**Background**
Funeral homes in some regions prefer a full-couch casket: a wooden burial casket with one full-length lid, so that the whole inside is seen at a viewing. We want one in polished dark red-brown wood with a white padded inside. It stands open for a viewing, is shut and carried to the grave, and is lowered into a burial vault.

**Goals**
- At the viewing the body can be raised at least 75 mm, head and feet separately, and stays at any height.
- The legs are covered during the viewing. The cover comes off without tools.
- One person opens the lid with under 150 N at its front edge. It stays open by itself at 65 degrees or more, and withstands a 150 N push there either way.
- The shut lid is fastened without tools, with nothing at the front to catch coats or straps.

**Constraints**
- Volume: 300 a year.
- The vault is 762 mm wide, 2,180 mm long and 610 mm high inside. Leave 10 mm free at each side.
- Clear inside: at least 1,700 mm long, and as much more as the vault allows; 500 mm wide at the shoulders; 300 mm high over the mattress at the chest when shut.
- Body: up to 135 kg. Empty casket: at most 135 kg.
- Six bearers carry it by the long sides. It must also stand being lifted by its two ends alone. Grips are 25 to 40 mm thick, with 40 mm of finger room.
- The bed is adjusted with the funeral director's casket key, a 5/16 in hexagon.
- Use is indoors, in a hearse and briefly in rain.

The maker is a casket factory with woodworking, metalworking, finishing and sewing departments. It can call on foundries, machine shops, plastics moulders, sheet-metal firms and hardware dealers.

The designer's answer:

**What the vault leaves**

The vault sets the outside. With 10 mm free at each side I have 742 mm of width, and everything that sticks out counts. I make the shell 2,160 x 724 mm, which leaves 10 mm at each end too; at 2,108 mm it would give away 52 mm of the length inside. The hinge knuckles stand 12.5 mm proud at the back, so the true width is 736.5 mm.

The handles are the main question. With flat walls and the handles outside them, I would gain about 30 mm of inside width, but the handles would be first to strike the vault and every doorpost. Instead I set the walls back 52 mm behind a projecting base and ledge, and hang the handles in that recess. The inside is then 2,020 x 584 mm between bare walls, over the least 1,700 x 500 mm.

The walls are 18 mm plywood faced with cherry. A solid cherry wall 282 mm high would move about 3 mm between a dry shop and a damp room, and it is held at top and bottom. Solid cherry goes into the mouldings, the corner pillars and the handle bars. The plywood bottom lies on a 33 mm wide lip of the base, under the walls.

**Carrying**

Body and casket weigh 1,325 + 1,225 = 2,550 N, or about 425 N for each of six bearers. The hard case is lifting by the ends: 1,275 N on each end bar, 638 N on each of its two arms.

A fixed bar needs its finger room all the time, and I have only the recess. So the bar hangs on swinging arms. Each arm is 82 mm from pivot to bar and swings out 60 degrees, until its heel lies flat on the clevis plate. The bar moves out 82 x sin 60 = 71 mm, which leaves 70 mm between it and the wooden pad behind.

A lifted bar pulls the foot of the clevis away from the wall, so the M6 bolt sits 24 mm below the pivot. It pulls 638 x 86 / 59 = 930 N. At the same distance above the pivot it would have only 11 mm of lever to the plate's top edge, and would pull nearly 5 kN.

There are 16 arms to a casket, 4,800 a year. That pays for zinc die casting, with draft and a cored back. Clevises and bar tips are cast too. The bars are 32 mm dowel stock.

**A lid that will not hold itself**

The lid has to be light. Solid staves 20 mm thick would add about 8 kg to the crown, and some 40 N at the front edge. I use 9 mm of cherry-faced plies glued over a curved form. The hipped ends have the same radius as the long crown, so they meet it on straight 45 degree lines in plan. With about 26.5 kg acting at half the width, the lift is 260 x 368 / 730, about 130 N.

The lid opens to 76 degrees. Its centre of mass then lies almost over the hinge pins, so its weight cannot be trusted to lock a folding stay. I let the two 158 mm links pass 8 degrees beyond straight, on to a stop, and add a spring that pulls the lower link's tail with 65 N, which turns the knee on to that stop. A backward push can draw the stay straight, which lengthens it by 0.8 mm; the spring then locks it again.

The stay acts 160 mm from the hinge line, so 150 N at the front edge becomes 150 x 730 / 160 = 680 N. The knee stands 11 mm off that line of force, so its stop takes 340 N; the 7 x 4 mm finger there bends at under 200 MPa, and its steel yields at 355 MPa. The upper post stands 40 mm off its plate, though, and the worst screw in the rim sees a pull of 500 N or more.

Two latches hold the lid shut. A lever with a narrowing slot climbs the cone under a stud's head and draws the lid down 2.5 mm. Its knob lies in a notch inside the ledge's outline. Plates, levers and links are laser-cut steel, which needs no press tools at 300 to 600 a year.

**Raising the bed without losing height**

A scissor lift under the bed would fold to perhaps 40 mm, take that height along the whole casket, and raise both ends together. I put an upright screw at each end instead. Each lift, with its cover, takes 32 mm of length in the middle of the end wall.

The screw is 1/2-10 Acme. Its lead angle of 4 degrees is self-locking, and 90 mm of travel takes 35 turns. It hangs from a plate on two ash guides, so it works in tension. The key enters a socket pinned on its top.

A body lying over one rail tries to roll the bed: 662 N x 235 mm = 156 N m at each lift. The slider is 130 mm long and runs between the guides, which take this as a couple of about 1.2 kN. A 26 mm nut alone would put 6 kN into the screw's thread and bend it. The stops are the socket above and a collar on the screw's foot below, so the thrust from an overrun of the key stays between slider and screw.

The ash rails, 30 x 50 mm, lie on top of the 12 mm deck, with the mattress between them. The deck can then go down to 4 mm above the bottom. Rails alone would sag about 18 mm under a 135 kg body; the deck, glued and screwed beneath, acts as their lower flange. Trunnions carry the rails. The foot holes are slots 3 mm longer, because raising one end by 90 mm over 1,971 mm needs 2.1 mm.

**Covering and lining**

A domed panel covers the legs. It rests on two cleats whose 12 mm horns stop it sliding lengthwise. Under the shut lid it can rise only 8 mm, so it stays put. A padded drape hides the front and end ledges during the viewing. Hook-and-loop tape holds it, and for closing it is lifted off. Foam profiles and cut cloth line the lid and walls.

**Putting it together**

1. Glue the base frame, bottom, walls, pillars and ledges; glue up the lid and the leg cover. Then stain and lacquer.
2. Rivet the arms to their clevises on the bars, add the tips, and bolt the handles through the walls.
3. Fit the guides, the linings and the stay's wall plate.
4. Build the bed with both lifts on the bench, lower it in, and screw down the thrust plates. Fit the lift covers and cleats.
5. Fit latches, lined lid, skirt, stay and spring, then the leg cover, drape and pillow.

**Against the brief**

- Vault: met. 736.5 mm wide over the hinges leaves 12.7 mm a side; 2,160 mm long, which leaves 10 mm at each end but nothing for tolerance, so the drawings must give it as the greatest length; 560 mm high, of 610 mm.
- Clear inside: the least length is met, with 1,956 mm between the lift covers for 1,700 mm. The width of 500 mm is met only above the bolsters, with 580 mm at the shoulders. These stand 31 mm over the mattress and narrow it to about 380 mm; if the buyer counts the width down there, the mattress must be 31 mm thicker, which leaves 329 mm at the chest. The greatest length that the vault allows is missed by the 64 mm that the lifts take and the 104 mm of the end handles' recesses; whether they may keep it is a question to the buyer.
- Height at the chest: met, 360 mm for 300 mm, with the loose folded coverlet taken off the mattress.
- Empty mass: to be weighed with the damper, the stay's release and the rising leg cover in place. It is about 125 kg as drawn, which leaves 10 kg for them.
- Body of 135 kg, on the bed and in carrying: to be tested; the sums above are by hand. Lowered, a heavy body may press the deck on to the bottom, which carries it.
- Lifting by the ends: to be tested.
- Grips: met, 32 mm within 25 to 40 mm, with 70 mm of finger room for 40 mm.
- Bed: missed at a large body's feet, otherwise met: 90 mm for 75 mm, at each end separately, self-locking, worked by the casket key. Under the leg cover a large body needs the foot end left low. The cover must be able to rise as far as the bed, still hiding the legs, and go down again before closing; how is still to be worked out.
- Lid force: to be tested, about 130 N expected.
- Lid open: 76 degrees for 65, met. The 150 N push is to be tested, with the rim screws as the point to watch; their hold in the cherry must be worked out first.
- Fastening and leg cover without tools: met, and the latch knobs stay inside the outline.
- Brief rain: to be tested. The outside is lacquered, but there is no gasket under the lid; if water gets in, one must be added.
- Indoors and in a hearse: to be tested, in dry and damp rooms and on a loaded ride.

Some weak spots remain. Closing takes two hands, one on the knee and one on the rim, and there is no damper. Fingers can be crushed, so a damper must slow the lid's fall, its force still to be worked out, and a release must free the stay with the hand clear of the links. The knee and lower link stay bare, because a sleeve there would foul the fold. The wooden shell is not liquid-tight; that would need a loose tray, which the buyer must be asked about.

The model below still lacks the damper, the stay's release and the rising leg cover. Production waits for them, for trials with a full-weight lid and a large body, for the buyer's answers on length, width and tray, and for the tests still to be done.

design.py (build123d, millimetres) builds the pieces and their assembly, and ends with product, the parts list, where each made piece names the folder of its shop programs. Its other words: bodies: what moves as one, the first standing still; joins: how the copies of a body hold; joints: a tree, each at 0 in the pose drawn; after: joints that move first; holds_by: the pair that keeps a setting, or hand, or load; loose: taken away before the rest moves; stops: copies that meet at the end of a range; loops: pins that close a linkage; couples: gears, screws, belts and cables; springs: their two ends; order: each copy with the way it comes from, and how far; show: about six seconds of the product at work; set: formed after fitting; along: threaded on before the wire is fixed; slings: cloth or cord fast to two bodies; carries: the load of its use; yearly: how many are made in a year; spec: the ratings, loads, sizes and flows of such a product; turn: leaves its place by turning. Part 1 of 3:

FILE: design.py
"""Full-couch casket in cherry with a white lining; the head lies at -x."""
from math import atan2, cos, degrees, hypot, radians, sin, sqrt, tan

from build123d import *


# Shell. Mouldings, walls and handles are drawn with x along their face, y inward from the outline, z above the floor.
LENGTH, WIDTH, TOP = 2160, 724, 340
PLY = 18
WALL_OUT = 52
WALL_IN = WALL_OUT + PLY
FLOOR = 2 * PLY  # top of the bottom
BASE_TOP, BASE_LIP = 88, 85
LEDGE_LOW, WALL_TOP = 300, 318
BEAD_BACK, BEAD_LOW, BEAD_WIDE, BEAD_LAND, BEAD_R = 21, 36, 11, 4, 5
BEAD_PITCH, BEAD_TWIST, BEAD_ROUND, BEAD_GAP, BEAD_DEEP = 13, 30, 4, 2, 3.8
BASE = [(0, 0), (BASE_LIP, 0), (BASE_LIP, PLY), (WALL_OUT, PLY), (WALL_OUT, BASE_TOP), (37, BASE_TOP, 3), (18, 52, 2),
        (18, BEAD_LOW + BEAD_WIDE), (BEAD_BACK, BEAD_LOW + BEAD_WIDE), (BEAD_BACK, BEAD_LOW), (0, BEAD_LOW, 12)]
LEDGE = [(WALL_IN, TOP), (0, TOP, 2), (0, 310, 8), (26, 310, 6), (32, LEDGE_LOW), (WALL_OUT, LEDGE_LOW),
         (WALL_OUT, WALL_TOP), (WALL_IN, WALL_TOP)]
BEAD_IN = BEAD_BACK - BEAD_LAND
END_BEADING = MIDDLE_BEADING = WIDTH - 2 * BEAD_IN
SIDE_BEADING = (LENGTH - MIDDLE_BEADING) / 2 - BEAD_IN  # a side takes three lengths
BOTTOM = (LENGTH - 2 * WALL_OUT, WIDTH - 2 * WALL_OUT, PLY)
CROSS_BOARD, CROSS_X = (WIDTH - 2 * BASE_LIP, 70, PLY), 450
PILLAR_R, PILLAR_IN, PILLAR_HIGH = 50, 90, LEDGE_LOW - BASE_TOP
COVES, COVE_R, COVE_BLEND = (8, 22, 36), 4.5, 2.5  # from each end of a pillar
NOTCH, RELIEF = PILLAR_IN + 20, 8  # the walls stop this far from a corner
PILASTER = (26, 7, PILLAR_HIGH)
PILASTER_IN = PILLAR_IN + sqrt(PILLAR_R**2 - (PILLAR_IN - WALL_OUT) ** 2) + PILASTER[0] / 2
SIDE_SCREWS, END_SCREWS, BASE_SCREW_Z = (-810, -270, 270, 810), (-170, 170), 62
BASE_PILOT, PILOT, SHORT_PILOT, HINGE_PILOT, LONG_PILOT = (2.8, 19), (2.7, 18), (2.7, 14.2), (2.8, 21), (2.8, 24)  # diameter and depth
BIG_HOLE, BIG_HEAD, SCREW_HOLE, SCREW_HEAD = 4.5, 8.2, 4, 7.2  # for 4 and 3.5 mm screws

# Handles
BAR_D, BAR_IN, BAR_Z = 32, 27, 118
SIDE_BAR, END_BAR = 1744, 400
SIDE_LUGS, ARM_PITCH = (-600, 0, 600), 172
END_ARMS = [-ARM_PITCH / 2, ARM_PITCH / 2]
SIDE_ARMS = [lug + x for lug in SIDE_LUGS for x in END_ARMS]
LUG, LUG_CORNER, LUG_EDGE, LUG_HOLE = (320, 80, 10), 10, 4, 12.5
ARM_LONG, ARM_RING, ARM_WIDE, ARM_NECK, ARM_WALL, ARM_BORE = 82, 20, 32, 23, 3, 32.8
HEEL, SWING, DRAFT = 10, 60, 1  # pivot to clevis plate; the heel lies flat on it at SWING
PIVOT_Z = BAR_Z + ARM_LONG
CLEVIS, CLEVIS_EARS, EAR, EAR_R, RIB, BOSS = (26, 70, 5), 15.6, 3.5, 7.5, 22, (12, 9.5)
PIVOT_HOLE, BOLT_HOLE, BOLT_TAP, BOLT_LOW = 5.2, 6.6, 6, 24  # the bolt lies below the pivot, where a lifted bar pulls
BOLT_SEAT, BOLT_WASHER = (23, 5.5), (BOLT_HOLE, 22, 2)
BAR_PILOT = (2.5, 18)
TIP_LONG, TIP_SEAT, TIP_BORE = 65, 50, 32.6

# Lid, drawn shut
OPEN = 76
RIM_WIDE = 45
SHELL = 9  # crown and foot panel: cherry-faced plies, glued over a curved form
APEX_R = 8  # the point of a pie is rounded for the cutter
EAVE_IN, EAVE_Z, CROWN_RISE = 27, TOP + 38, 182
RIM = [(0, TOP, 2), (RIM_WIDE, TOP), (RIM_WIDE, EAVE_Z + 6), (42, EAVE_Z + 6), (EAVE_IN, EAVE_Z), (18, EAVE_Z, 8), (16, TOP + 28), (0, TOP + 28, 6)]
CROWN_HALF, CROWN_END = WIDTH / 2 - EAVE_IN, LENGTH / 2 - EAVE_IN
HINGE_X, HINGE_LONG, LEAF, LEAF_CORNER, KNUCKLE, HINGE_PIN = (-915, -305, 305, 915), 102, (31.5, 3), 4, 12, 7
HINGE_OUT, HINGE_SCREWS = KNUCKLE / 2 + 0.5, [(-40, 12), (-14, 24), (14, 24), (40, 12)]

# Latches, drawn about the axis of the stud; one is left-handed and one right-handed
LATCH_X, LATCH_IN, PLATE = (-522, 522), 23, 3
CATCH, CATCH_SCREWS = (48, 14), [(-16, 0), (16, 0)]
STUD_NECK, STUD_HEAD, STUD_SPIGOT, STUD_LONG = 5, 12, (4, 1.8), 11.5
LATCH_WIDE, LATCH_BACK, LATCH_CORNER, LATCH_EYE, LATCH_SCREWS = 100, 40, 4, 14.5, [(-41, 10), (41, 10)]
LEVER_PIVOT, LEVER_T, KNOB_AT, THROW = 28, 2, 44, 40
SLOT_END, SLOT_MOUTH, DWELL, RAMP = 6, 11, 8, 22  # the slot's widths; the degrees over which it holds, and draws
WAVE, WAVE_GAP = 0.5, 0.6  # a wave washer, drawn flat, and the gap that it presses in
LEVER_LOW = PLATE + WAVE_GAP + LEVER_T
STUD_GRIP = LEVER_LOW - (SLOT_END - STUD_NECK) / 2  # where the cone begins: it lies on both edges of the latched slot
LEVER_RIVET = (6, WAVE_GAP + LEVER_T, 4, PLATE)  # shoulder and tenon, each with its length
POCKET_WIDE, POCKET_BACK, POCKET_DEEP = 58, 38, LEVER_LOW + 0.8  # its side stops the lever
RECESS_WIDE, RECESS_DEEP = 16, 13  # for the heads of stud and rivet
FINGER_WIDE, FINGER_BACK, FINGER_DEEP = 72, 18, 18  # the notch in which the knob lies, out of the way of coats and straps
MORTISE_PLAY, SUNK, CHAMFER = 0.2, 0.1, 0.5

# Stay, at the foot. The open lid is nearly balanced, so a spring pulls the knee past centre and on to its stop.
STAY_LEAN, PAST_CENTRE = 52, 8
LINK, LINK_WIDE, LINK_T, KNEE_HOLE, LINK_HOLE, KNEE_GAP = 158, 20, 4, 6.2, 8.4, 0.7
KNEE_RIVET, KNEE_WASHER = (8, LINK_T + KNEE_GAP, 6, LINK_T), (LINK_HOLE, 16, 0.5)
STOP_AT, STOP_D, STOP_LONG = 22, 5, 8  # the pin beside the knee
POST_D, POST_SPIGOT, POST_PIN, FLOAT, CLIP = 16, 5, 8, 0.5, (6, 12, 0.7)  # the groove takes an E-clip, DIN 6799
HEAVY, STAY_PLATE, STAY_SCREWS = 6, (100, 34), [(-42, 3.5), (-30, 15.5), (30, 15.5), (42, 3.5)]  # from the post
MEDIUM, WALL_PLATE, WALL_PLATE_AT = 5, (60, 208), (6, -94)  # its middle, from the post
WALL_PLATE_SCREWS = [(-14, -18), (26, -18), (-14, -110), (26, -110)]
TAIL, TAIL_TURN, TAIL_HOLE = 30, -2, 4  # the spring runs from the lower link's tail to a pin in the wall plate
TAIL_WIDE, ELBOW, ELBOW_R, THROAT_TURN = 12, (18, -14), 9, 53  # the tail's elbow, from the post, and the way that the flat in its throat faces
ANCHOR, ANCHOR_PIN, ANCHOR_NECK = (26, -183), (6, 16), (4, 2.4)  # a grooved pin with a neck, DIN 1469
SPRING_WIRE, SPRING_D, SPRING_COILS, SPRING_FREE = 2, 14, 53.25, 130  # 1.8 N/mm; 65 N with the lid open, 145 N with it shut
LID_POST = 40
STAY_X = LENGTH / 2 - RIM_WIDE - LID_POST - FLOAT  # outer face of the upper link
WALL_POST = LENGTH / 2 - WALL_IN - MEDIUM - STAY_X - KNEE_GAP - LINK_T - FLOAT
STAY_ON_LID = Vector(STAY_X, 190, TOP + POST_D / 2 + 0.5)
SLEEVE_FROM, SLEEVE_TO, CUFF, GATHERS = 36, 142, 8, 5  # from the knee, which is left bare so that its finger and the lower link swing free
SLEEVE_TIGHT, SLEEVE_CLOSE, SLEEVE_FULL = (LINK_T, LINK_WIDE + 2, 1), (14, 24, 5), (22, 40, 10)  # its sections, with their corners

# Bed and its two lifts. Each screw hangs from a plate on two guides; the slider between them keeps the bed from rolling.
LIFT_IN, STROKE, BED_GAP = 12, 90, 4  # the lowered bed and its carriers hang clear of the bottom
LIFT_X = LENGTH / 2 - WALL_IN - LIFT_IN
ROD_D, THREAD_D, LEAD, TAP_DRILL = 11, 12.7, 2.54, 10.2  # the blank, and the 1/2-10 Acme thread that is rolled on it
SLIDER, SLIDER_BORE, NUT, NUT_SUNK, GUIDE_PLAY = (40, 20, 130), 13.5, 26, 8, 0.4
CARRIER_LOW, CARRIER_TOP, STEM = 26, 12, (76, 70)  # from the axis of the trunnions
CARRIER_Z, CARRIER_X = FLOOR + BED_GAP + CARRIER_LOW + STROKE, LIFT_X - (SLIDER[1] + MEDIUM) / 2
SLIDER_Z = CARRIER_Z - 11
SOCKET_Z, SOCKET, JOURNAL, SOCKET_BORE, SOCKET_GRIP, PIN_D, PIN_Z = SLIDER_Z + SLIDER[2], (20, 12), (16, 24), 11.2, 22, 4, 9
KEY, KEY_PILOT, KEY_HOLE = 8.05, 8.1, 10.5  # takes the funeral director's casket key, a 5/16 in hexagon
COLLAR, COLLAR_BORE = (18, 12), 12.8  # on the screw's foot; the lowered slider lands on it, so an overrun of the key stays within the screw
ROD_Z, COLLAR_PIN = SLIDER_Z - STROKE - COLLAR[1], COLLAR[1] / 2
ROD_LONG = SOCKET_Z + SOCKET_GRIP - ROD_Z
ROD_THREAD, JOURNAL_HOLE = ROD_LONG - SOCKET_GRIP - 3, JOURNAL[0] + 0.5
ROD_PIN = ROD_LONG - SOCKET_GRIP + PIN_Z
THRUST_Z = SOCKET_Z + JOURNAL[1]
GUIDE, GUIDE_SCREW_Z = (25, 18, THRUST_Z - HEAVY - FLOOR), (100, 250)
GUIDE_X = (SLIDER[0] + GUIDE[0]) / 2 + GUIDE_PLAY
THRUST_PLATE, THRUST_SCREWS = (90, 28), [(x, GUIDE[1] / 2 - LIFT_IN) for x in (-GUIDE_X, GUIDE_X)]
STEEL, BEND_R = 1.5, 1.5
SHELF_Z, SHELF, SHELF_UP, SHELF_SCREWS = THRUST_Z + SOCKET[1] + 0.5, (92, 30), 26, [(-32, 17.5), (32, 17.5)]
SHELF_SLOT, APRON_SLOT, APRON_SUNK = (2, SCREW_HOLE), (SHELF[0] + 6, 2.5, 6), 5  # the bracket is set down to the socket's head
DECK, DECK_Z, HOUSING, DECK_SCREWS = (1950, 552, 12), FLOOR + BED_GAP + STROKE, 4, (-880, -440, 0, 440, 880)
RAIL, RAIL_Y, RAIL_SLOT = (2004, 30, 50), 235, 3
RAIL_Z, RAIL_IN = DECK_Z + DECK[2] - HOUSING, RAIL_Y - RAIL[1] / 2
TRUNNION, TRUNNION_SEAT, RAIL_HOLE = (12, 45), 16, 12.5
CARRIER_HALF = RAIL_IN - FLOAT
MATTRESS, BOLSTER_FOOT, BOLSTER_CREST, BOLSTER_HIGH, BOLSTER_R = 25, 190, 214, 56, 12  # the mattress lies between the rails, a bolster over each

# Foot panel
PANEL_FROM, PANEL_TO, PANEL_HALF, PANEL_Z, PANEL_RISE, PANEL_PIE = 0, 956, 280, 345, 85, 210
CLEAT, CLEAT_TOP, CLEAT_NAILS = (PANEL_TO - PANEL_FROM - 30, 22, 34), 322, (-380, 0, 380)
HORN = (25, 12)  # at each end of a cleat, higher than the panel can rise under the shut lid
CLEAT_Z, CLEAT_SEAT = CLEAT_TOP + HORN[1] - CLEAT[2], CLEAT[0] - 2 * HORN[0]
PANEL_RAIL, PANEL_RAIL_LONG = (268, 287), CLEAT_SEAT - 1

# Lining
THIN, CLOTH, WADDED = 1, 2, 4
QUILT, PLEAT_DEEP, TUFT_DEEP = 92, 9, 12  # the diamonds, from point to point
DISH_EDGE, DISH_FLOOR, ROLL_WIDE, ROLL_BULGE = TOP + 19, TOP + 114, 137, 22
DISH_BOARD, TUFTED = (1852, 440, 4), (1788, 352)
DRAPE_OUT, DRAPE_TOP, DRAPE_LOW, DRAPE_R, DRAPE_CORNER, PINCH_Z = 16, 372, 192, 28, 50, 267
DRAPE_ROLL, INNER_R, SEAM_R = 48, 22, 6  # the inner side of its padded roll
TUCK, TUCK_AT, TUCK_R, FOLD_DEEP = (24, 8), (19, 332), 36, 3.5  # creases: gathers on an arc over the roll, and level folds from pinch to pinch
TAPE, TAPE_X = (360, 16, 1), (-780, -230, 230, 780)  # hook-and-loop tape holds the drape's hem to the ledge
DRAPE_IN, END_DRAPE = WALL_IN + CLOTH, 634
PAD, PAD_IN = (36, DRAPE_TOP - TOP, 14), 20
PILLOW, PILLOW_R, PILLOW_LEAN, PILLOW_DRAWN = (350, 540, 180), 60, 46, 180
COVERLET, COVERLET_R, COVERLET_X = (440, 356, 115), 60, -290
LINING_CORNER, LINING_R = NOTCH - WALL_IN, 16
SKIRT_LONG, SKIRT_TAB, SKIRT_UP, SKIRT_R = 2 * (LENGTH / 2 - WALL_IN), 16, 71, 6

ON_Z = (Align.CENTER, Align.CENTER, Align.MIN)
SIDES = [Rot(0, 0, a) * Pos(0, -WIDTH / 2) for a in (0, 180)]
ENDS = [Rot(0, 0, a) * Pos(0, -LENGTH / 2) for a in (-90, 90)]
(FRONT, BACK), (HEAD, FOOT) = SIDES, ENDS
INWARD, OUTWARD = Rot(-90, 0, 0), Rot(90, 0, 0)  # turn +z to the inside or the outside of a face
HINGE_AT = Vector(0, WIDTH / 2 + HINGE_OUT, TOP)
LID = Pos(HINGE_AT) * Rot(-OPEN, 0, 0) * Pos(-HINGE_AT)
UPPER_WAY, LOWER_WAY = (Vector(0, sin(radians(a)), cos(radians(a))) for a in (STAY_LEAN + PAST_CENTRE / 2, STAY_LEAN - PAST_CENTRE / 2))
STAY_TOP = (LID * Pos(STAY_ON_LID)).position
KNEE = STAY_TOP - UPPER_WAY * LINK
STAY_LOW = KNEE - LOWER_WAY * LINK
PLATE_ON_RIM = Pos(STAY_ON_LID.Y, RIM_WIDE, STAY_ON_LID.Z) * INWARD * Rot(0, 0, 180)
PLATE_ON_WALL = Pos(STAY_LOW.Y, WALL_IN + MEDIUM, STAY_LOW.Z) * INWARD * Rot(0, 0, 180)
STAY_PILOTS = [(STAY_LOW.Y - x, STAY_LOW.Z + y) for x, y in WALL_PLATE_SCREWS]
SHELF_PILOTS = [(x, SHELF_Z + z) for x, z in SHELF_SCREWS]
GUIDE_PILOTS = [(x, z) for x in (-GUIDE_X, GUIDE_X) for z in GUIDE_SCREW_Z]
APRON_X = LENGTH / 2 - WALL_IN - SHELF[1]
HINGE_PILOTS = [(h + x, y) for h in HINGE_X for x, y in HINGE_SCREWS]
LATCH_PILOTS = [(c + x, LATCH_IN + y) for c in LATCH_X for x, y in LATCH_SCREWS]
CATCH_PILOTS = [(c + x, LATCH_IN + y) for c in LATCH_X for x, y in CATCH_SCREWS]


def profile(corners):
    """A section from its corners: (a, b), or (a, b, radius) where it is rounded."""
    with BuildSketch() as section:
        Polygon(*[c[:2] for c in corners], align=None)
        for a, b, radius in (c for c in corners if len(c) == 3):
            fillet(section.vertices().sort_by_distance((a, b, 0))[0], radius)
    return section.sketch


def turned(corners):
    """A solid of revolution about z, from corners (r, z)."""
    with BuildPart() as part:
        with BuildSketch(Plane.XZ):
            add(profile(corners))
        revolve(axis=Axis.Z)
    return part.part


def strip(line, thickness, radius, wide):
    """A bent strip that stands along z, from the corners of its middle line."""
    with BuildPart() as part:
        with BuildSketch():
            with BuildLine():
                FilletPolyline(*line, radius=radius + thickness / 2)
            trace(line_width=thickness)
        extrude(amount=wide / 2, both=True)
    return part.part


def board(size):
    with BuildPart() as part:
        Box(*size, align=ON_Z)
    return part.part


def pilots(places, d, deep):
    """Drilled holes with their points, each going down the z of its place."""
    hole = turned([(0, 0), (d / 2, 0), (d / 2, -deep), (0, -deep - 0.3 * d)])
    return [place * hole for place in places]


def on_face(y, points):
    """Places at (x, z) on a face that looks into the casket."""
    return [Pos(x, y, z) * INWARD for x, z in points]


def moulding(section, long):
    """One length of a mitred frame."""
    with BuildPart() as part:
        with BuildSketch(Plane.YZ):
            add(section)
        extrude(amount=long / 2, both=True)
        for side in (-1, 1):
            split(bisect_by=Plane((side * long / 2, 0, 0), z_dir=(-side, -1, 0)))
    return part.part


# ---------------------------------------------------------------- shell
def base(long, screws):
    with BuildPart() as part:
        add(moulding(profile(BASE), long))
        add(pilots(on_face(WALL_OUT, [(x, BASE_SCREW_Z) for x in screws]), *BASE_PILOT), mode=Mode.SUBTRACT)
    return part.part


def make_side_base():
    return base(LENGTH, SIDE_SCREWS)


def make_end_base():
    return base(WIDTH, END_SCREWS)


def bead_section():
    with BuildSketch() as section:
        Circle(BEAD_R)
        split(bisect_by=Plane.XZ, keep=Keep.BOTTOM)
        Rectangle(BEAD_WIDE, BEAD_LAND, align=(Align.CENTER, Align.MAX))
    return section.sketch


def quirks(long):
    return round(long / BEAD_PITCH)


def beading(long, mitred):
    """A half round on a flat back, parted into beads by slanted quirks; mitred: its ends (-1, 1) that lie at a corner."""
    floor = BEAD_R - BEAD_DEEP
    with BuildPart() as quirk:
        with BuildSketch(Plane.XZ):
            with Locations((0, floor)):
                Rectangle(BEAD_GAP + 2 * BEAD_ROUND, BEAD_ROUND, align=(Align.CENTER, Align.MIN))
                with GridLocations(BEAD_GAP + 2 * BEAD_ROUND, 0, 2, 1):
                    Circle(BEAD_ROUND, mode=Mode.SUBTRACT)
        extrude(amount=BEAD_WIDE, both=True)
    with BuildPart() as part:
        with BuildSketch(Plane.YZ):
            add(bead_section())
        extrude(amount=long / 2 + BEAD_R, both=True)
        for side in (-1, 1):
            split(bisect_by=Plane((side * long / 2, 0, 0), z_dir=(-side, 0, int(side in mitred))))
        with GridLocations(BEAD_PITCH, 0, quirks(long), 1):
            add(quirk.part, rotation=(0, 0, BEAD_TWIST), mode=Mode.SUBTRACT)
    return part.part


def make_side_beading():
    return beading(SIDE_BEADING, (1,))


def make_middle_beading():
    return beading(MIDDLE_BEADING, ())


def make_end_beading():
    return beading(END_BEADING, (-1, 1))


def make_bottom():
    with BuildPart() as part:
        Box(*BOTTOM, align=ON_Z)
        with BuildSketch(Plane.XY.offset(PLY)):
            with GridLocations(2 * APRON_X, 0, 2, 1):
                SlotOverall(*APRON_SLOT[:2], rotation=90)
        extrude(amount=-APRON_SLOT[2], mode=Mode.SUBTRACT)
    return part.part


def make_cross_board():
    return board(CROSS_BOARD)


def wall_outline(long, stop):
    """A wall, inside face up, with a notch at each end for the pillar; stop: its ends from the outline."""
    with BuildSketch() as outline:
        with Locations((0, (FLOOR + WALL_TOP) / 2)):
            Rectangle(long - 2 * stop, WALL_TOP - FLOOR)
        with Locations((0, (BASE_TOP + LEDGE_LOW) / 2)):
            with GridLocations(long, 0, 2, 1):
                Rectangle(2 * NOTCH, PILLAR_HIGH, mode=Mode.SUBTRACT)
    return outline.sketch


def notch_corners(long):
    return [(side * (long / 2 - NOTCH), z) for side in (-1, 1) for z in (BASE_TOP, LEDGE_LOW)]


def wall(long, stop, arms, screws, fittings=()):
    with BuildPart() as part:
        extrude(wall_outline(long, stop), amount=-PLY)
        with Locations(notch_corners(long)):
            Hole(RELIEF / 2)
        with Locations([(x, PIVOT_Z - BOLT_LOW) for x in arms]):
            CounterBoreHole(BOLT_HOLE / 2, BOLT_SEAT[0] / 2, BOLT_SEAT[1])
        with Locations([(x, BASE_SCREW_Z) for x in screws]):
            CounterSinkHole(BIG_HOLE / 2, BIG_HEAD / 2, counter_sink_angle=90)
        if fittings:
            add(pilots([Pos(-x, z) for x, z in fittings], *SHORT_PILOT), mode=Mode.SUBTRACT)
    return part.part


def make_side_wall():
    return wall(LENGTH, WALL_OUT, SIDE_ARMS, SIDE_SCREWS)


def make_head_wall():
    return wall(WIDTH, WALL_IN, END_ARMS, END_SCREWS, GUIDE_PILOTS)


def make_foot_wall():
    return wall(WIDTH, WALL_IN, END_ARMS, END_SCREWS, GUIDE_PILOTS + STAY_PILOTS)


def pillar_outline():
    """Half the lengthwise section of a pillar, with three coves at each end."""
    with BuildSketch() as half:
        Rectangle(PILLAR_HIGH, PILLAR_R, align=(Align.CENTER, Align.MIN))
        with Locations([(side * (PILLAR_HIGH / 2 - x), PILLAR_R) for side in (-1, 1) for x in COVES]):
            Circle(COVE_R, mode=Mode.SUBTRACT)
        fillet([v for v in half.vertices().group_by(Axis.Y)[-1] if abs(v.X) < PILLAR_HIGH / 2 - 1], COVE_BLEND)
    return half.sketch


SEAT_Y, SEAT_Z = (NOTCH - WALL_OUT) / sqrt(2), PLY / sqrt(2)  # root of the vee that takes a wall's corner

def make_pillar():
    with BuildPart() as part:
        revolve(pillar_outline(), Axis.X, 180)
        with BuildSketch(Plane.YZ):
            with Locations((-SEAT_Y, 0), (SEAT_Y, 0)):
                RegularPolygon(SEAT_Z, 4)
        extrude(amount=PILLAR_HIGH, both=True, mode=Mode.SUBTRACT)
    return part.part


def make_pilaster():
    return board(PILASTER)


def mortise(wide, back, corner):
    """A seat that is open to the outer edge of its moulding."""
    with BuildSketch() as seat:
        RectangleRounded(wide, 2 * back, corner)
    return seat.sketch


HINGE_SEAT = (HINGE_LONG + 2 * MORTISE_PLAY, LEAF[0] + MORTISE_PLAY, LEAF_CORNER)

LATCH_SEAT = (LATCH_WIDE + 2 * MORTISE_PLAY, LATCH_IN + LATCH_BACK + MORTISE_PLAY, LATCH_CORNER)
LEVER_SEAT = (POCKET_WIDE, LATCH_IN + POCKET_BACK, LATCH_CORNER)
FINGER_SEAT = (FINGER_WIDE, FINGER_BACK, LATCH_CORNER)
STAY_SEAT = (STAY_PLATE[0] + 2 * MORTISE_PLAY, STAY_ON_LID.Z - TOP - POST_D / 2 + STAY_PLATE[1] + MORTISE_PLAY, LEAF_CORNER)
CATCH_SEAT = [size + 2 * MORTISE_PLAY for size in CATCH]


def make_front_ledge():
    with BuildPart() as part:
        add(moulding(profile(LEDGE), LENGTH))
        for seat, deep in ((LATCH_SEAT, PLATE), (LEVER_SEAT, POCKET_DEEP), (FINGER_SEAT, FINGER_DEEP)):
            with BuildSketch(Plane.XY.offset(TOP)):
                with Locations([(x, 0) for x in LATCH_X]):
                    add(mortise(*seat))
            extrude(amount=-deep, mode=Mode.SUBTRACT)
        with BuildSketch(Plane.XY.offset(TOP)):
            with Locations([(x, LATCH_IN + LEVER_PIVOT / 2) for x in LATCH_X]):
                SlotCenterToCenter(LEVER_PIVOT, RECESS_WIDE, rotation=90)
        extrude(amount=-RECESS_DEEP, mode=Mode.SUBTRACT)
        add(pilots([Pos(x, y, TOP - PLATE) for x, y in LATCH_PILOTS], *PILOT), mode=Mode.SUBTRACT)
    return part.part


def hinged(section, way):
    """A back moulding with the seats of the hinges; way: 1 if its wood lies above them."""
    with BuildPart() as part:
        add(moulding(section, LENGTH))
        with BuildSketch(Plane.XY.offset(TOP)):
            with Locations([(x, 0) for x in HINGE_X]):
                add(mortise(*HINGE_SEAT))
        extrude(amount=way * LEAF[1], mode=Mode.SUBTRACT)
        add(pilots([Pos(x, y, TOP + way * LEAF[1]) * Rot(90 + 90 * way, 0, 0) for x, y in HINGE_PILOTS], *HINGE_PILOT), mode=Mode.SUBTRACT)
    return part.part


def make_back_ledge():
    return hinged(profile(LEDGE), -1)


def make_end_ledge():
    with BuildPart() as part:
        add(moulding(profile(LEDGE), WIDTH))
        add(pilots(on_face(WALL_IN, SHELF_PILOTS), *PILOT), mode=Mode.SUBTRACT)
    return part.part


def make_cleat():
    """The foot panel's rail lies between its two horns."""
    with BuildPart() as part:
        Box(*CLEAT, align=ON_Z)
        with Locations((0, 0, CLEAT[2] - HORN[1])):
            Box(CLEAT_SEAT, CLEAT[1], HORN[1], align=ON_Z, mode=Mode.SUBTRACT)
    return part.part


# ---------------------------------------------------------------- lid and foot panel
def arch_radius(half, rise):
    return (half**2 + rise**2) / (2 * rise)


def arch(half, rise):
    """Section of a bent shell whose outer eaves lie on the first axis; its edges are square to it."""
    r = arch_radius(half, rise)
    with BuildSketch() as band:
        with Locations((0, rise - r)):
            Circle(r)
            Circle(r - SHELL, mode=Mode.SUBTRACT)
            Polygon((0, 0), (2 * half, 2 * (r - rise)), (0, 3 * r), (-2 * half, 2 * (r - rise)), align=None, mode=Mode.INTERSECT)
    return band.sketch


def hip(half, run, rise, count):
    """The line in plan where a crown meets its pie, from the apex: (along the crown, across it)."""
    r, pie_r = arch_radius(half, rise), arch_radius(run, rise)
    across = [half * k / count for k in range(count + 1)]
    return [(sqrt(pie_r**2 - (pie_r - r + sqrt(r**2 - y**2)) ** 2), y) for y in across]


def wedge(half, run, rise):
    """The plan of a pie, apex at the origin."""
    line = hip(half, run, rise, 8)
    with BuildSketch() as plan:
        with BuildLine():
            mirror(Spline(*line), Plane.XZ)
            Line((run, -half), (run, half))
        make_face()
        fillet(plan.vertices().sort_by(Axis.X)[0], APEX_R)
    return plan.sketch


def pie(half, run, rise):
    with BuildPart() as part:
        with BuildSketch(Plane.XZ):
            add(arch(run, rise))
        extrude(amount=half + SHELL, both=True)
        extrude(wedge(half, run, rise), amount=2 * rise, both=True, mode=Mode.INTERSECT)
    return part.part


def vault(half, run, rise, start, end, hipped):
    """A barrel from start to end, with a vee for a pie at the hipped ends (-1, 1)."""
    with BuildPart() as part:
        with BuildSketch(Plane.YZ.offset(start)):
            add(arch(half, rise))
        extrude(amount=end - start)
        with BuildSketch():
            with Locations([Pos(side * (end - run), 0) * Rot(0, 0, 90 - 90 * side) for side in hipped]):
                add(wedge(half, run, rise))
        extrude(amount=2 * rise, both=True, mode=Mode.SUBTRACT)
    return part.part


CROWN, PANEL = (CROWN_HALF, CROWN_HALF, CROWN_RISE), (PANEL_HALF, PANEL_PIE, PANEL_RISE)


def make_crown():
    return vault(*CROWN, -CROWN_END, CROWN_END, (-1, 1))


def make_pie():
    return pie(*CROWN)


def make_foot_panel():
    return vault(*PANEL, PANEL_FROM, PANEL_TO, (1,))


def make_foot_pie():
    return pie(*PANEL)


def rim_section():
    with BuildSketch() as section:
        add(profile(RIM))
        with Locations((WIDTH / 2, EAVE_Z)):
            add(arch(CROWN_HALF, CROWN_RISE), mode=Mode.SUBTRACT)
    return section.sketch


def make_front_rim():
    with BuildPart() as part:
        add(moulding(rim_section(), LENGTH))
        with BuildSketch(Plane.XY.offset(TOP)):
            with Locations([(x, LATCH_IN) for x in LATCH_X]):
                SlotOverall(*CATCH_SEAT)
        extrude(amount=PLATE, mode=Mode.SUBTRACT)
        add(pilots([Pos(x, y, TOP + PLATE) * Rot(180, 0, 0) for x, y in CATCH_PILOTS], *PILOT), mode=Mode.SUBTRACT)
    return part.part


def make_back_rim():
    return hinged(rim_section(), 1)


def make_head_rim():
    return moulding(rim_section(), WIDTH)


def make_foot_rim():
    with BuildPart() as part:
        add(make_head_rim())
        with BuildSketch(Plane.XZ.offset(-RIM_WIDE)):
            with Locations((STAY_ON_LID.Y, TOP)):
                add(mortise(*STAY_SEAT))
        extrude(amount=HEAVY, mode=Mode.SUBTRACT)
        add(pilots([PLATE_ON_RIM * Pos(x, y, -HEAVY) for x, y in STAY_SCREWS], *LONG_PILOT), mode=Mode.SUBTRACT)
    return part.part


def panel_rail_section():
    inner, outer = PANEL_RAIL
    with BuildSketch() as section:
        add(profile([(inner, CLEAT_TOP), (outer, CLEAT_TOP), (outer, PANEL_Z, 3), (inner, PANEL_Z)]))
        with Locations((0, PANEL_Z)):
            add(arch(PANEL_HALF, PANEL_RISE), mode=Mode.SUBTRACT)
    return section.sketch


def make_panel_rail():
    with BuildPart() as part:
        with BuildSketch(Plane.YZ):
            add(panel_rail_section())
        extrude(amount=PANEL_RAIL_LONG / 2, both=True)
    return part.part


# ---------------------------------------------------------------- handles
def make_lug():
    with BuildPart() as part:
        with BuildSketch():
            RectangleRounded(*LUG[:2], LUG_CORNER)
        extrude(amount=LUG[2])
        fillet(part.edges().group_by(Axis.Z)[-1], LUG_EDGE)
        with Locations([(x, -BOLT_LOW) for x in END_ARMS]):
            Hole(LUG_HOLE / 2)
    return part.part


def bar(long, arms):
    with BuildPart() as part:
        Cylinder(BAR_D / 2, long, rotation=(0, 90, 0))
        add(pilots(on_face(BAR_D / 2, [(x, 0) for x in arms]), *BAR_PILOT), mode=Mode.SUBTRACT)
    return part.part


def make_side_bar():
    return bar(SIDE_BAR, SIDE_ARMS)


def make_end_bar():
    return bar(END_BAR, END_ARMS)


HEEL_TIP = (-HEEL, ARM_LONG + HEEL * (1 + cos(radians(SWING))) / sin(radians(SWING)))
HEEL_ROOT = (HEEL, ARM_LONG + HEEL * tan(radians(SWING / 2)))
ARM_FOOT, ARM_CHIN = 9, (-ARM_RING + 0.5, 0)  # the floor of the hollow; where the face leaves the ring


def arm_side():
    """An arm seen along its bar; the wall lies to the right."""
    with BuildSketch() as side:
        add(profile([ARM_CHIN, (HEEL, 0), (*HEEL_ROOT, 14), HEEL_TIP]))
        Circle(ARM_RING)
    return side.sketch


def arm_block(side, wall, widest, both):
    """A side view, cut to the flared width of the arm less wall, and drafted from y = widest."""
    half = [(ARM_WIDE / 2 - wall, -2 * ARM_RING), (ARM_WIDE / 2 - wall, 6), (ARM_NECK / 2 - wall, 52), (ARM_NECK / 2 - wall, 2 * ARM_LONG)]
    with BuildPart() as part:
        with BuildSketch(Plane.XZ.offset(-widest)):
            Polygon(*half, *[(-x, z) for x, z in half[::-1]], align=None)
        extrude(amount=widest + ARM_RING + 1, taper=DRAFT, both=both)
        with BuildSketch(Plane.YZ):
            add(side)
        extrude(amount=ARM_WIDE, both=True, mode=Mode.INTERSECT)
    return part.part


def arm_outside():
    lean = degrees(atan2(HEEL_TIP[0] - ARM_CHIN[0], HEEL_TIP[1]))
    with BuildPart() as part:
        add(arm_block(arm_side(), 0, 0, both=True))
        with BuildSketch(Plane(Pos(0, ARM_CHIN[0]) * Rot(90 - lean, 0, 0))):  # the flute in its face
            add(profile([(0, 10, 1.5), (7, 66, 3), (-7, 66, 3)]))
        extrude(amount=-0.8, taper=30, mode=Mode.SUBTRACT)
    return part.part


def arm_hollow():
    lean = (HEEL_TIP[0] - ARM_CHIN[0]) / HEEL_TIP[1]
    skin = [(ARM_CHIN[0] + ARM_WALL + lean * z, z) for z in (ARM_LONG + 30, ARM_FOOT)]
    return arm_block(profile([*skin, (ARM_RING, ARM_FOOT - 1), (ARM_RING, ARM_LONG + 30)]), ARM_WALL, ARM_RING + 1, both=False)


def arm_bore(out):
    """The drafted bore for the bar, running out to +x."""
    start = -ARM_WIDE / 2 - 1
    return Rot(0, 90, 0) * turned([(0, start), (ARM_BORE / 2, start), (ARM_BORE / 2 + (out - start) * tan(radians(0.6)), out), (0, out)])


def make_arm():
    with BuildPart() as part:
        add(arm_outside())
        add([arm_hollow(), arm_bore(ARM_WIDE)], mode=Mode.SUBTRACT)
        with Locations(Pos(0, 0, ARM_LONG) * Rot(0, 90, 0)):
            Hole(PIVOT_HOLE / 2)
        with Locations(Pos(0, ARM_RING) * INWARD):
            CounterSinkHole(SCREW_HOLE / 2, SCREW_HEAD / 2, depth=ARM_RING / 2, counter_sink_angle=90)
    return part.part


def clevis_casting():
    """Plate on z = 0, ears above it, boss below."""
    with BuildPart() as part:
        with BuildSketch():
            RectangleRounded(*CLEVIS[:2], 5)
        extrude(amount=CLEVIS[2], taper=2)
        with BuildSketch():
            with Locations((0, -BOLT_LOW)):
                Circle(BOSS[0] / 2)
        extrude(amount=-BOSS[1], taper=DRAFT)
        with BuildPart() as ears:
            with BuildSketch(Plane.XY.offset(CLEVIS[2])):
                with GridLocations(CLEVIS_EARS - EAR, 0, 2, 1):
                    Rectangle(EAR, 2 * RIB + 2)
            extrude(amount=HEEL + EAR_R + 1, taper=DRAFT)
            with BuildSketch(Plane.YZ):
                with Locations((0, CLEVIS[2] + HEEL)):
                    Circle(EAR_R)
                    Polygon((-RIB, -HEEL), (EAR_R + 2, -HEEL), (EAR_R - 0.2, 1), (2.5 - EAR_R, EAR_R - 2), align=None)
            extrude(amount=CLEVIS_EARS, both=True, mode=Mode.INTERSECT)
    return part.part


def make_clevis():
    with BuildPart() as part:
        add(clevis_casting())
        with Locations((0, -BOLT_LOW)):
            Hole(BOLT_TAP / 2)
        with Locations(Pos(0, 0, CLEVIS[2] + HEEL) * Rot(0, 90, 0)):
            Hole(PIVOT_HOLE / 2)
    return part.part


def tip_outside():
    return turned([(0, 0), (19, 0, 0.8), (19, 31, 1), (21.5, 33, 1.5), (21.5, 39, 1.5), (19, 41, 1), (19, 44, 1), (21, 46, 1.5), (21, 51, 1.5),
                   (18.5, 53, 1), (17.5, TIP_LONG - 3, 7), (6, TIP_LONG - 0.3, 20), (0, TIP_LONG)])


def tip_core(out):
    """The drafted socket for the bar, running out of the mouth."""
    mouth = TIP_BORE / 2 + (TIP_SEAT + out) * tan(radians(0.6))
    return turned([(0, -out), (mouth, -out), (TIP_BORE / 2, TIP_SEAT), (14.5, TIP_SEAT), (14, TIP_LONG - 5, 5), (0, TIP_LONG - 3)])


def make_tip():
    with BuildPart() as part:
        add(tip_outside())
        add(tip_core(1), mode=Mode.SUBTRACT)
    return part.part


# ---------------------------------------------------------------- latches and stay
def catch_outline():
    with BuildSketch() as outline:
        SlotOverall(*CATCH)
        Circle(STUD_SPIGOT[0] / 2 + 0.1, mode=Mode.SUBTRACT)
    return outline.sketch


def latch_outline():
    with BuildSketch() as outline:
        add(profile([(-LATCH_WIDE / 2, -LATCH_IN, 1), (LATCH_WIDE / 2, -LATCH_IN, 1), (LATCH_WIDE / 2, LATCH_BACK, LATCH_CORNER), (-LATCH_WIDE / 2, LATCH_BACK, LATCH_CORNER)]))
        Circle(LATCH_EYE / 2, mode=Mode.SUBTRACT)
        with Locations((0, LEVER_PIVOT)):
            Circle(LEVER_RIVET[2] / 2 + 0.1, mode=Mode.SUBTRACT)
    return outline.sketch


def screwed_plate(outline, screws, thickness=PLATE, hole=SCREW_HOLE, head=SCREW_HEAD):
    with BuildPart() as part:
        extrude(outline, amount=-thickness)
        with Locations(screws):
            CounterSinkHole(hole / 2, head / 2, counter_sink_angle=90)
    return part.part


def make_catch_plate():
    return screwed_plate(catch_outline(), CATCH_SCREWS)


def make_latch_plate():
    return screwed_plate(latch_outline(), LATCH_SCREWS)


STUD_CONE = STUD_GRIP + (STUD_HEAD - STUD_NECK) / 2
STUD = [(STUD_SPIGOT[0] / 2, -STUD_SPIGOT[1]), (STUD_SPIGOT[0] / 2, 0), (STUD_NECK / 2, 0), (STUD_NECK / 2, STUD_GRIP), (STUD_HEAD / 2, STUD_CONE),
        (STUD_HEAD / 2, STUD_CONE + 1), (STUD_HEAD / 2 - 2, STUD_LONG)]


def make_stud():
    """The catch on the lid, with a cone under its head; a second one is the lever's knob."""
    return turned([(0, STUD[0][1]), *STUD, (0, STUD_LONG)])


def swung(r, angle):
    """A point of the lever, from its pivot; the stud lies at 0 degrees."""
    return r * sin(radians(angle)), -r * cos(radians(angle))


def lever_outline():
    """As it lies when latched. The narrowing slot climbs the stud's cone and draws the lid down 2.5; its parallel end keeps it there."""
    mouth = DWELL + RAMP
    with BuildSketch() as slot:
        with BuildLine():
            for side in (-1, 1):
                held, free = LEVER_PIVOT + side * SLOT_END / 2, LEVER_PIVOT + side * SLOT_MOUTH / 2
                CenterArc((0, 0), held, -90, DWELL)
                ThreePointArc(swung(held, DWELL), swung((held + free) / 2, DWELL + RAMP / 2), swung(free, mouth))
            Line(*[swung(LEVER_PIVOT + side * SLOT_MOUTH / 2, mouth) for side in (-1, 1)])
            CenterArc((0, -LEVER_PIVOT), SLOT_END / 2, 90, 180)
        make_face()
    with BuildSketch() as outline:
        add(profile([(8, 8, 6), (-8, 8, 6), (-11, -33, 8), (11, -50, 5), (23, -42, 4), swung(LEVER_PIVOT + 9, mouth), swung(LEVER_PIVOT - 9, mouth)]))
        add(slot.sketch, mode=Mode.SUBTRACT)
        Circle(LEVER_RIVET[0] / 2 + 0.15, mode=Mode.SUBTRACT)
        with Locations(swung(KNOB_AT, THROW / 2)):
            Circle(STUD_SPIGOT[0] / 2 + 0.1, mode=Mode.SUBTRACT)
    return outline.sketch


def make_lever():
    with BuildPart() as part:
        extrude(lever_outline(), amount=LEVER_T / 2, both=True)
    return part.part


def link_outline(knee_hole):
    """A link from the knee, at the origin, to its post."""
    with BuildSketch() as outline:
        with Locations((LINK / 2, 0)):
            SlotCenterToCenter(LINK, LINK_WIDE)
        Circle(knee_hole / 2, mode=Mode.SUBTRACT)
        with Locations((LINK, 0)):
            Circle(LINK_HOLE / 2, mode=Mode.SUBTRACT)
    return outline.sketch


def upper_link_outline():
    """With a finger past the knee, which meets the pin of the lower link."""
    with BuildSketch() as outline:
        add(profile([(0, STOP_D / 2), (STOP_AT + 4, STOP_D / 2, 1), (STOP_AT + 4, LINK_WIDE / 2 - 0.5, 5), (0, LINK_WIDE / 2 - 0.5)]), rotation=180 + PAST_CENTRE)
        Circle(LINK_HOLE / 2, mode=Mode.SUBTRACT)
        add(link_outline(LINK_HOLE))
    return outline.sketch


def make_upper_link():
    with BuildPart() as part:
        extrude(upper_link_outline(), amount=-LINK_T)
    return part.part


TAIL_EYE = Pos(LINK, 0) * Rot(0, 0, TAIL_TURN) * Pos(TAIL, 0)


def lower_link_outline():
    """With a cranked tail past the post, in which the spring is hooked; the coil lies in its throat when the lid is shut."""
    with BuildSketch() as outline:
        add(link_outline(KNEE_HOLE))
        with Locations(Pos(LINK, 0) * Rot(0, 0, THROAT_TURN) * Pos(POST_D / 2, 0)):
            Rectangle(LINK_WIDE, LINK_WIDE, align=(Align.MIN, Align.CENTER), mode=Mode.SUBTRACT)
        with BuildLine(mode=Mode.PRIVATE) as tail:
            FilletPolyline((LINK, 0), Vector(LINK, 0) + ELBOW, TAIL_EYE.position, radius=ELBOW_R)
        SlotArc(tail.wire(), TAIL_WIDE)
        with Locations(TAIL_EYE):
            Circle(TAIL_HOLE / 2, mode=Mode.SUBTRACT)
        with Locations((LINK, 0)):
            Circle(LINK_HOLE / 2, mode=Mode.SUBTRACT)
    return outline.sketch


def make_lower_link():
    with BuildPart() as part:
        extrude(lower_link_outline(), amount=LINK_T)
        with Locations((STOP_AT, 0)):
            Hole(STOP_D / 2)
    return part.part


def stay_plate_outline():
    with BuildSketch() as outline:
        with Locations((0, (STAY_PLATE[1] - POST_D) / 2)):
            RectangleRounded(*STAY_PLATE, LEAF_CORNER)
    return outline.sketch


POST_HOLE = POST_SPIGOT + 0.2


def make_stay_plate():
    with BuildPart() as part:
        add(screwed_plate(stay_plate_outline(), STAY_SCREWS, HEAVY, BIG_HOLE, BIG_HEAD))
        Hole(POST_HOLE / 2)
    return part.part


def wall_plate_outline():
    with BuildSketch() as outline:
        with Locations(WALL_PLATE_AT):
            RectangleRounded(*WALL_PLATE, LEAF_CORNER)
    return outline.sketch


def make_wall_plate():
    with BuildPart() as part:
        add(screwed_plate(wall_plate_outline(), WALL_PLATE_SCREWS, MEDIUM, BIG_HOLE, BIG_HEAD))
        Hole(POST_HOLE / 2)
        with Locations(ANCHOR):
            Hole(ANCHOR_PIN[0] / 2)
    return part.part


GROOVE_AT, GROOVE_WIDE, PIN_LONG, SPIGOT_LONG = LINK_T + 2 * FLOAT, 0.8, 8, 4


def post(long):
    """It stands on z = 0; a link turns on its pin."""
    pin, root, groove, end = POST_PIN / 2, CLIP[0] / 2, long + GROOVE_AT, long + PIN_LONG
    return turned([(0, -SPIGOT_LONG), (POST_SPIGOT / 2, -SPIGOT_LONG), (POST_SPIGOT / 2, 0), (POST_D / 2, 0), (POST_D / 2, long), (pin, long), (pin, groove),
                   (root, groove), (root, groove + GROOVE_WIDE), (pin, groove + GROOVE_WIDE), (pin, end - CHAMFER), (pin - CHAMFER, end), (0, end)])


def make_lid_post():
    return post(LID_POST)


def make_wall_post():
    return post(WALL_POST)

def make_stay_spring():
    mean, hook = SPRING_D - SPRING_WIRE, SPRING_D - 1.5 * SPRING_WIRE
    with BuildPart() as part:
        with Locations((0, 0, hook)):
            add(make_washer(mean - SPRING_WIRE, SPRING_D, SPRING_LONG - 2 * hook))
        for plane, z in ((Plane.XZ, mean), (Plane.YZ, SPRING_LONG - mean)):
            with BuildSketch(plane):
                with Locations((0, z)):
                    SlotCenterToCenter(mean, SPRING_D - 0.2, rotation=90)
                    SlotCenterToCenter(mean, mean - SPRING_WIRE + 0.2, rotation=90, mode=Mode.SUBTRACT)
            extrude(amount=SPRING_WIRE / 2, both=True)
        Box(2 * SPRING_D, 2 * SPRING_D, SPRING_LONG, align=ON_Z, mode=Mode.INTERSECT)
    return part.part

def sleeve_form(skin, past=0):
    """The sleeve, filled, with the knee at z = 0: gathered on the upper link, and drawn tight on it at both cuffs."""
    step = (SLEEVE_TO - SLEEVE_FROM - 2 * CUFF) / (2 * GATHERS)
    gathers = [(SLEEVE_TO - CUFF - k * step, SLEEVE_FULL if k % 2 else SLEEVE_CLOSE) for k in range(1, 2 * GATHERS)]
    rings = [(SLEEVE_TO + past, SLEEVE_TIGHT), (SLEEVE_TO - CUFF, SLEEVE_TIGHT), *gathers, (SLEEVE_FROM + CUFF, SLEEVE_TIGHT), (SLEEVE_FROM - past, SLEEVE_TIGHT)]
    with BuildPart() as part:
        for z, (thick, wide, corner) in rings:
            with BuildSketch(Plane.XY.offset(z)):
                RectangleRounded(thick + 2 * skin, wide + 2 * skin, corner + skin)
        loft(ruled=True)
    return part.part


def make_sleeve():
    with BuildPart() as part:
        add(sleeve_form(THIN))
        add(sleeve_form(0, 1), mode=Mode.SUBTRACT)
    return part.part


# ---------------------------------------------------------------- bed
def make_guide():
    """Glued and screwed to an end wall, which lies on y = 0."""
    with BuildPart() as part:
        Box(*GUIDE, align=(Align.CENTER, Align.MIN, Align.MIN))
        with Locations(on_face(GUIDE[1], [(0, z - FLOOR) for z in GUIDE_SCREW_Z])):
            CounterSinkHole(BIG_HOLE / 2, BIG_HEAD / 2, counter_sink_angle=90)
        add(pilots([Pos(0, GUIDE[1] / 2, GUIDE[2])], *LONG_PILOT), mode=Mode.SUBTRACT)
    return part.part


def thrust_outline():
    with BuildSketch() as outline:
        with Locations((0, THRUST_PLATE[1] / 2 - LIFT_IN)):
            RectangleRounded(*THRUST_PLATE, 3)
    return outline.sketch


def make_thrust_plate():
    with BuildPart() as part:
        add(screwed_plate(thrust_outline(), THRUST_SCREWS, HEAVY, BIG_HOLE, BIG_HEAD))
        Hole(JOURNAL_HOLE / 2)
    return part.part


SHELF_LINE = [(STEEL / 2, SHELF_UP), (STEEL / 2, STEEL / 2), (SHELF[1], STEEL / 2), (SHELF[1], FLOOR - APRON_SUNK - SHELF_Z)]


def make_top_bracket():
    """Its upright lies on x = 0, its shelf keeps the socket down, and its apron shuts the lift off from the bed."""
    with BuildPart() as part:
        add(strip(SHELF_LINE, STEEL, BEND_R, SHELF[0]))
        with BuildSketch(Plane.YZ):
            with Locations([(up, x) for x, up in SHELF_SCREWS]):
                SlotCenterToCenter(*SHELF_SLOT)
        extrude(amount=STEEL, mode=Mode.SUBTRACT)
        with Locations(Pos(LIFT_IN, 0) * INWARD):
            Hole(KEY_HOLE / 2)
    return part.part


def make_lift_screw():
    """Threaded from its foot, and greased; its plain top is pinned in the socket, and its foot in the stop collar."""
    with BuildPart() as part:
        Cylinder(ROD_D / 2, ROD_LONG, align=ON_Z)
        Cylinder(THREAD_D / 2, ROD_THREAD, align=ON_Z)
        with Locations([Pos(0, 0, z) * Rot(0, 90, 0) for z in (COLLAR_PIN, ROD_PIN)]):
            Hole(PIN_D / 2)
    return part.part


def make_stop_collar():
    """Flush with the screw's foot, so their cross holes line up."""
    with BuildPart() as part:
        Cylinder(COLLAR[0] / 2, COLLAR[1], align=ON_Z)
        chamfer(part.edges().group_by(Axis.Z)[-1], CHAMFER)
        Hole(COLLAR_BORE / 2)
        with Locations(Pos(0, 0, COLLAR_PIN) * Rot(0, 90, 0)):
            Hole(PIN_D / 2)
    return part.part


SOCKET_LONG = JOURNAL[1] + SOCKET[1]


def make_socket():
    """Its head turns on the thrust plate. The screw stands against the floor of its plain bore, so their cross holes line up."""
    with BuildPart() as part:
        add(turned([(SOCKET_BORE / 2, 0), (JOURNAL[0] / 2 - CHAMFER, 0), (JOURNAL[0] / 2, CHAMFER), (JOURNAL[0] / 2, JOURNAL[1]), (SOCKET[0] / 2, JOURNAL[1]),
                    (SOCKET[0] / 2, SOCKET_LONG), (KEY_PILOT / 2, SOCKET_LONG), (KEY_PILOT / 2, SOCKET_GRIP), (SOCKET_BORE / 2, SOCKET_GRIP)]))
        with BuildSketch(Plane.XY.offset(SOCKET_GRIP)):
            RegularPolygon(KEY / 2, 6, major_radius=False)
        extrude(amount=SOCKET_LONG, mode=Mode.SUBTRACT)
        with Locations(Pos(0, 0, PIN_Z) * Rot(0, 90, 0)):
            Hole(PIN_D / 2)
    return part.part


NUT_TOP = SLIDER[2] - NUT_SUNK
NUT_LOW = NUT_TOP - NUT


def make_slider():
    """Bored clear from both ends, and tapped between."""
    with BuildPart() as part:
        Box(*SLIDER, align=ON_Z)
        Hole(THREAD_D / 2)
        for end, deep in ((Pos(0, 0, SLIDER[2]), NUT_SUNK), (Rot(180, 0, 0), NUT_LOW)):
            with Locations(end):
                Cylinder(SLIDER_BORE / 2, 2 * deep, mode=Mode.SUBTRACT)
    return part.part


def carrier_outline():
    """A cross beam with a stem for the slider, and a notch in each end for a trunnion."""
    half = [(CARRIER_HALF, -CARRIER_LOW, 3), (CARRIER_HALF, CARRIER_TOP, 2), (STEM[0] / 2, CARRIER_TOP, 12), (STEM[0] / 2, STEM[1], 6)]
    with BuildSketch() as outline:
        add(profile(half + [(-x, y, r) for x, y, r in half[::-1]]))
        with GridLocations(2 * CARRIER_HALF, 0, 2, 1):
            Rectangle(2 * TRUNNION_SEAT, TRUNNION[0] + 0.1, mode=Mode.SUBTRACT)
    return outline.sketch


def make_carrier():
    with BuildPart() as part:
        extrude(carrier_outline(), amount=MEDIUM / 2, both=True)
    return part.part


def make_trunnion():
    with BuildPart() as part:
        Cylinder(TRUNNION[0] / 2, TRUNNION[1], rotation=(0, 90, 0))
    return part.part


RAIL_LOW = RAIL_Z - CARRIER_Z
RAIL_PILOTS = [Pos(x, RAIL_LOW) * OUTWARD for x in DECK_SCREWS]


def make_bed_rail():
    """On its side, with a hole for the head trunnion and a slot for the foot trunnion."""
    with BuildPart() as part:
        with Locations((0, RAIL_LOW + RAIL[2] / 2)):
            Box(RAIL[0], RAIL[2], RAIL[1])
        with BuildSketch():
            with Locations((-CARRIER_X, 0)):
                Circle(RAIL_HOLE / 2)
            with Locations((CARRIER_X + RAIL_SLOT / 2, 0)):
                SlotCenterToCenter(RAIL_SLOT, RAIL_HOLE)
        extrude(amount=RAIL[1], both=True, mode=Mode.SUBTRACT)
        add(pilots(RAIL_PILOTS, *LONG_PILOT), mode=Mode.SUBTRACT)
    return part.part


HOUSING_WIDE = RAIL[1] + MORTISE_PLAY
DECK_HOLES = [Pos(x, y) * Rot(180, 0, 0) for x in DECK_SCREWS for y in (-RAIL_Y, RAIL_Y)]


def make_deck():
    """Glued and screwed under the rails."""
    with BuildPart() as part:
        Box(*DECK, align=ON_Z)
        with Locations([(0, y, DECK[2] - HOUSING) for y in (-RAIL_Y, RAIL_Y)]):
            Box(DECK[0], HOUSING_WIDE, HOUSING, align=ON_Z, mode=Mode.SUBTRACT)
        with Locations(DECK_HOLES):
            CounterSinkHole(BIG_HOLE / 2, BIG_HEAD / 2, counter_sink_angle=90)
    return part.part


def padding(long, wide, high, radius):
    with BuildPart() as part:
        with BuildSketch(Plane.YZ):
            RectangleRounded(wide, high, radius, align=(Align.CENTER, Align.MIN))
        extrude(amount=long / 2, both=True)
    return part.part


MATTRESS_SIZE = (DECK[0], 2 * RAIL_IN, MATTRESS)


def make_mattress():
    return board(MATTRESS_SIZE)


def bolster_section():
    edge, rail_out, rail_top = DECK[1] / 2, RAIL_IN + RAIL[1], RAIL[2] - HOUSING
    return profile([(BOLSTER_FOOT, MATTRESS), (RAIL_IN, MATTRESS), (RAIL_IN, rail_top), (rail_out, rail_top), (rail_out, 0), (edge, 0),
                    (edge, BOLSTER_HIGH, BOLSTER_R), (BOLSTER_CREST, BOLSTER_HIGH, BOLSTER_R)])


def make_bolster():
    with BuildPart() as part:
        with BuildSketch(Plane.YZ):
            add(bolster_section())
        extrude(amount=DECK[0] / 2, both=True)
    return part.part


# ---------------------------------------------------------------- cloth
def cover(form, thickness, low, high):
    """What a cloth covers of its form, between two corners of a box."""
    with BuildPart() as part:
        add(form(thickness))
        with Locations(low):
            Box(*(Vector(high) - Vector(low)), align=Align.MIN, mode=Mode.INTERSECT)
        add(form(0), mode=Mode.SUBTRACT)
    return part.part


SHEET_IN = THIN / 2 * tan(atan2(BOLSTER_HIGH - MATTRESS, BOLSTER_CREST - BOLSTER_FOOT) / 2)
HALF_SHEET = [(BOLSTER_FOOT - SHEET_IN, MATTRESS + THIN / 2), (BOLSTER_CREST - SHEET_IN, BOLSTER_HIGH + THIN / 2),
              (DECK[1] / 2 + THIN / 2, BOLSTER_HIGH + THIN / 2), (DECK[1] / 2 + THIN / 2, -DECK[2])]
SHEET = [(-y, z) for y, z in HALF_SHEET[::-1]] + HALF_SHEET


def make_mattress_cover():
    return strip(SHEET, THIN, BOLSTER_R, DECK[0])  # its ends are tucked under


LIFT_CLOTH = [(STEEL + BEND_R, STEEL + THIN / 2), (SHELF[1] + (STEEL + THIN) / 2, STEEL + THIN / 2), (SHELF[1] + (STEEL + THIN) / 2, FLOOR - SHELF_Z)]
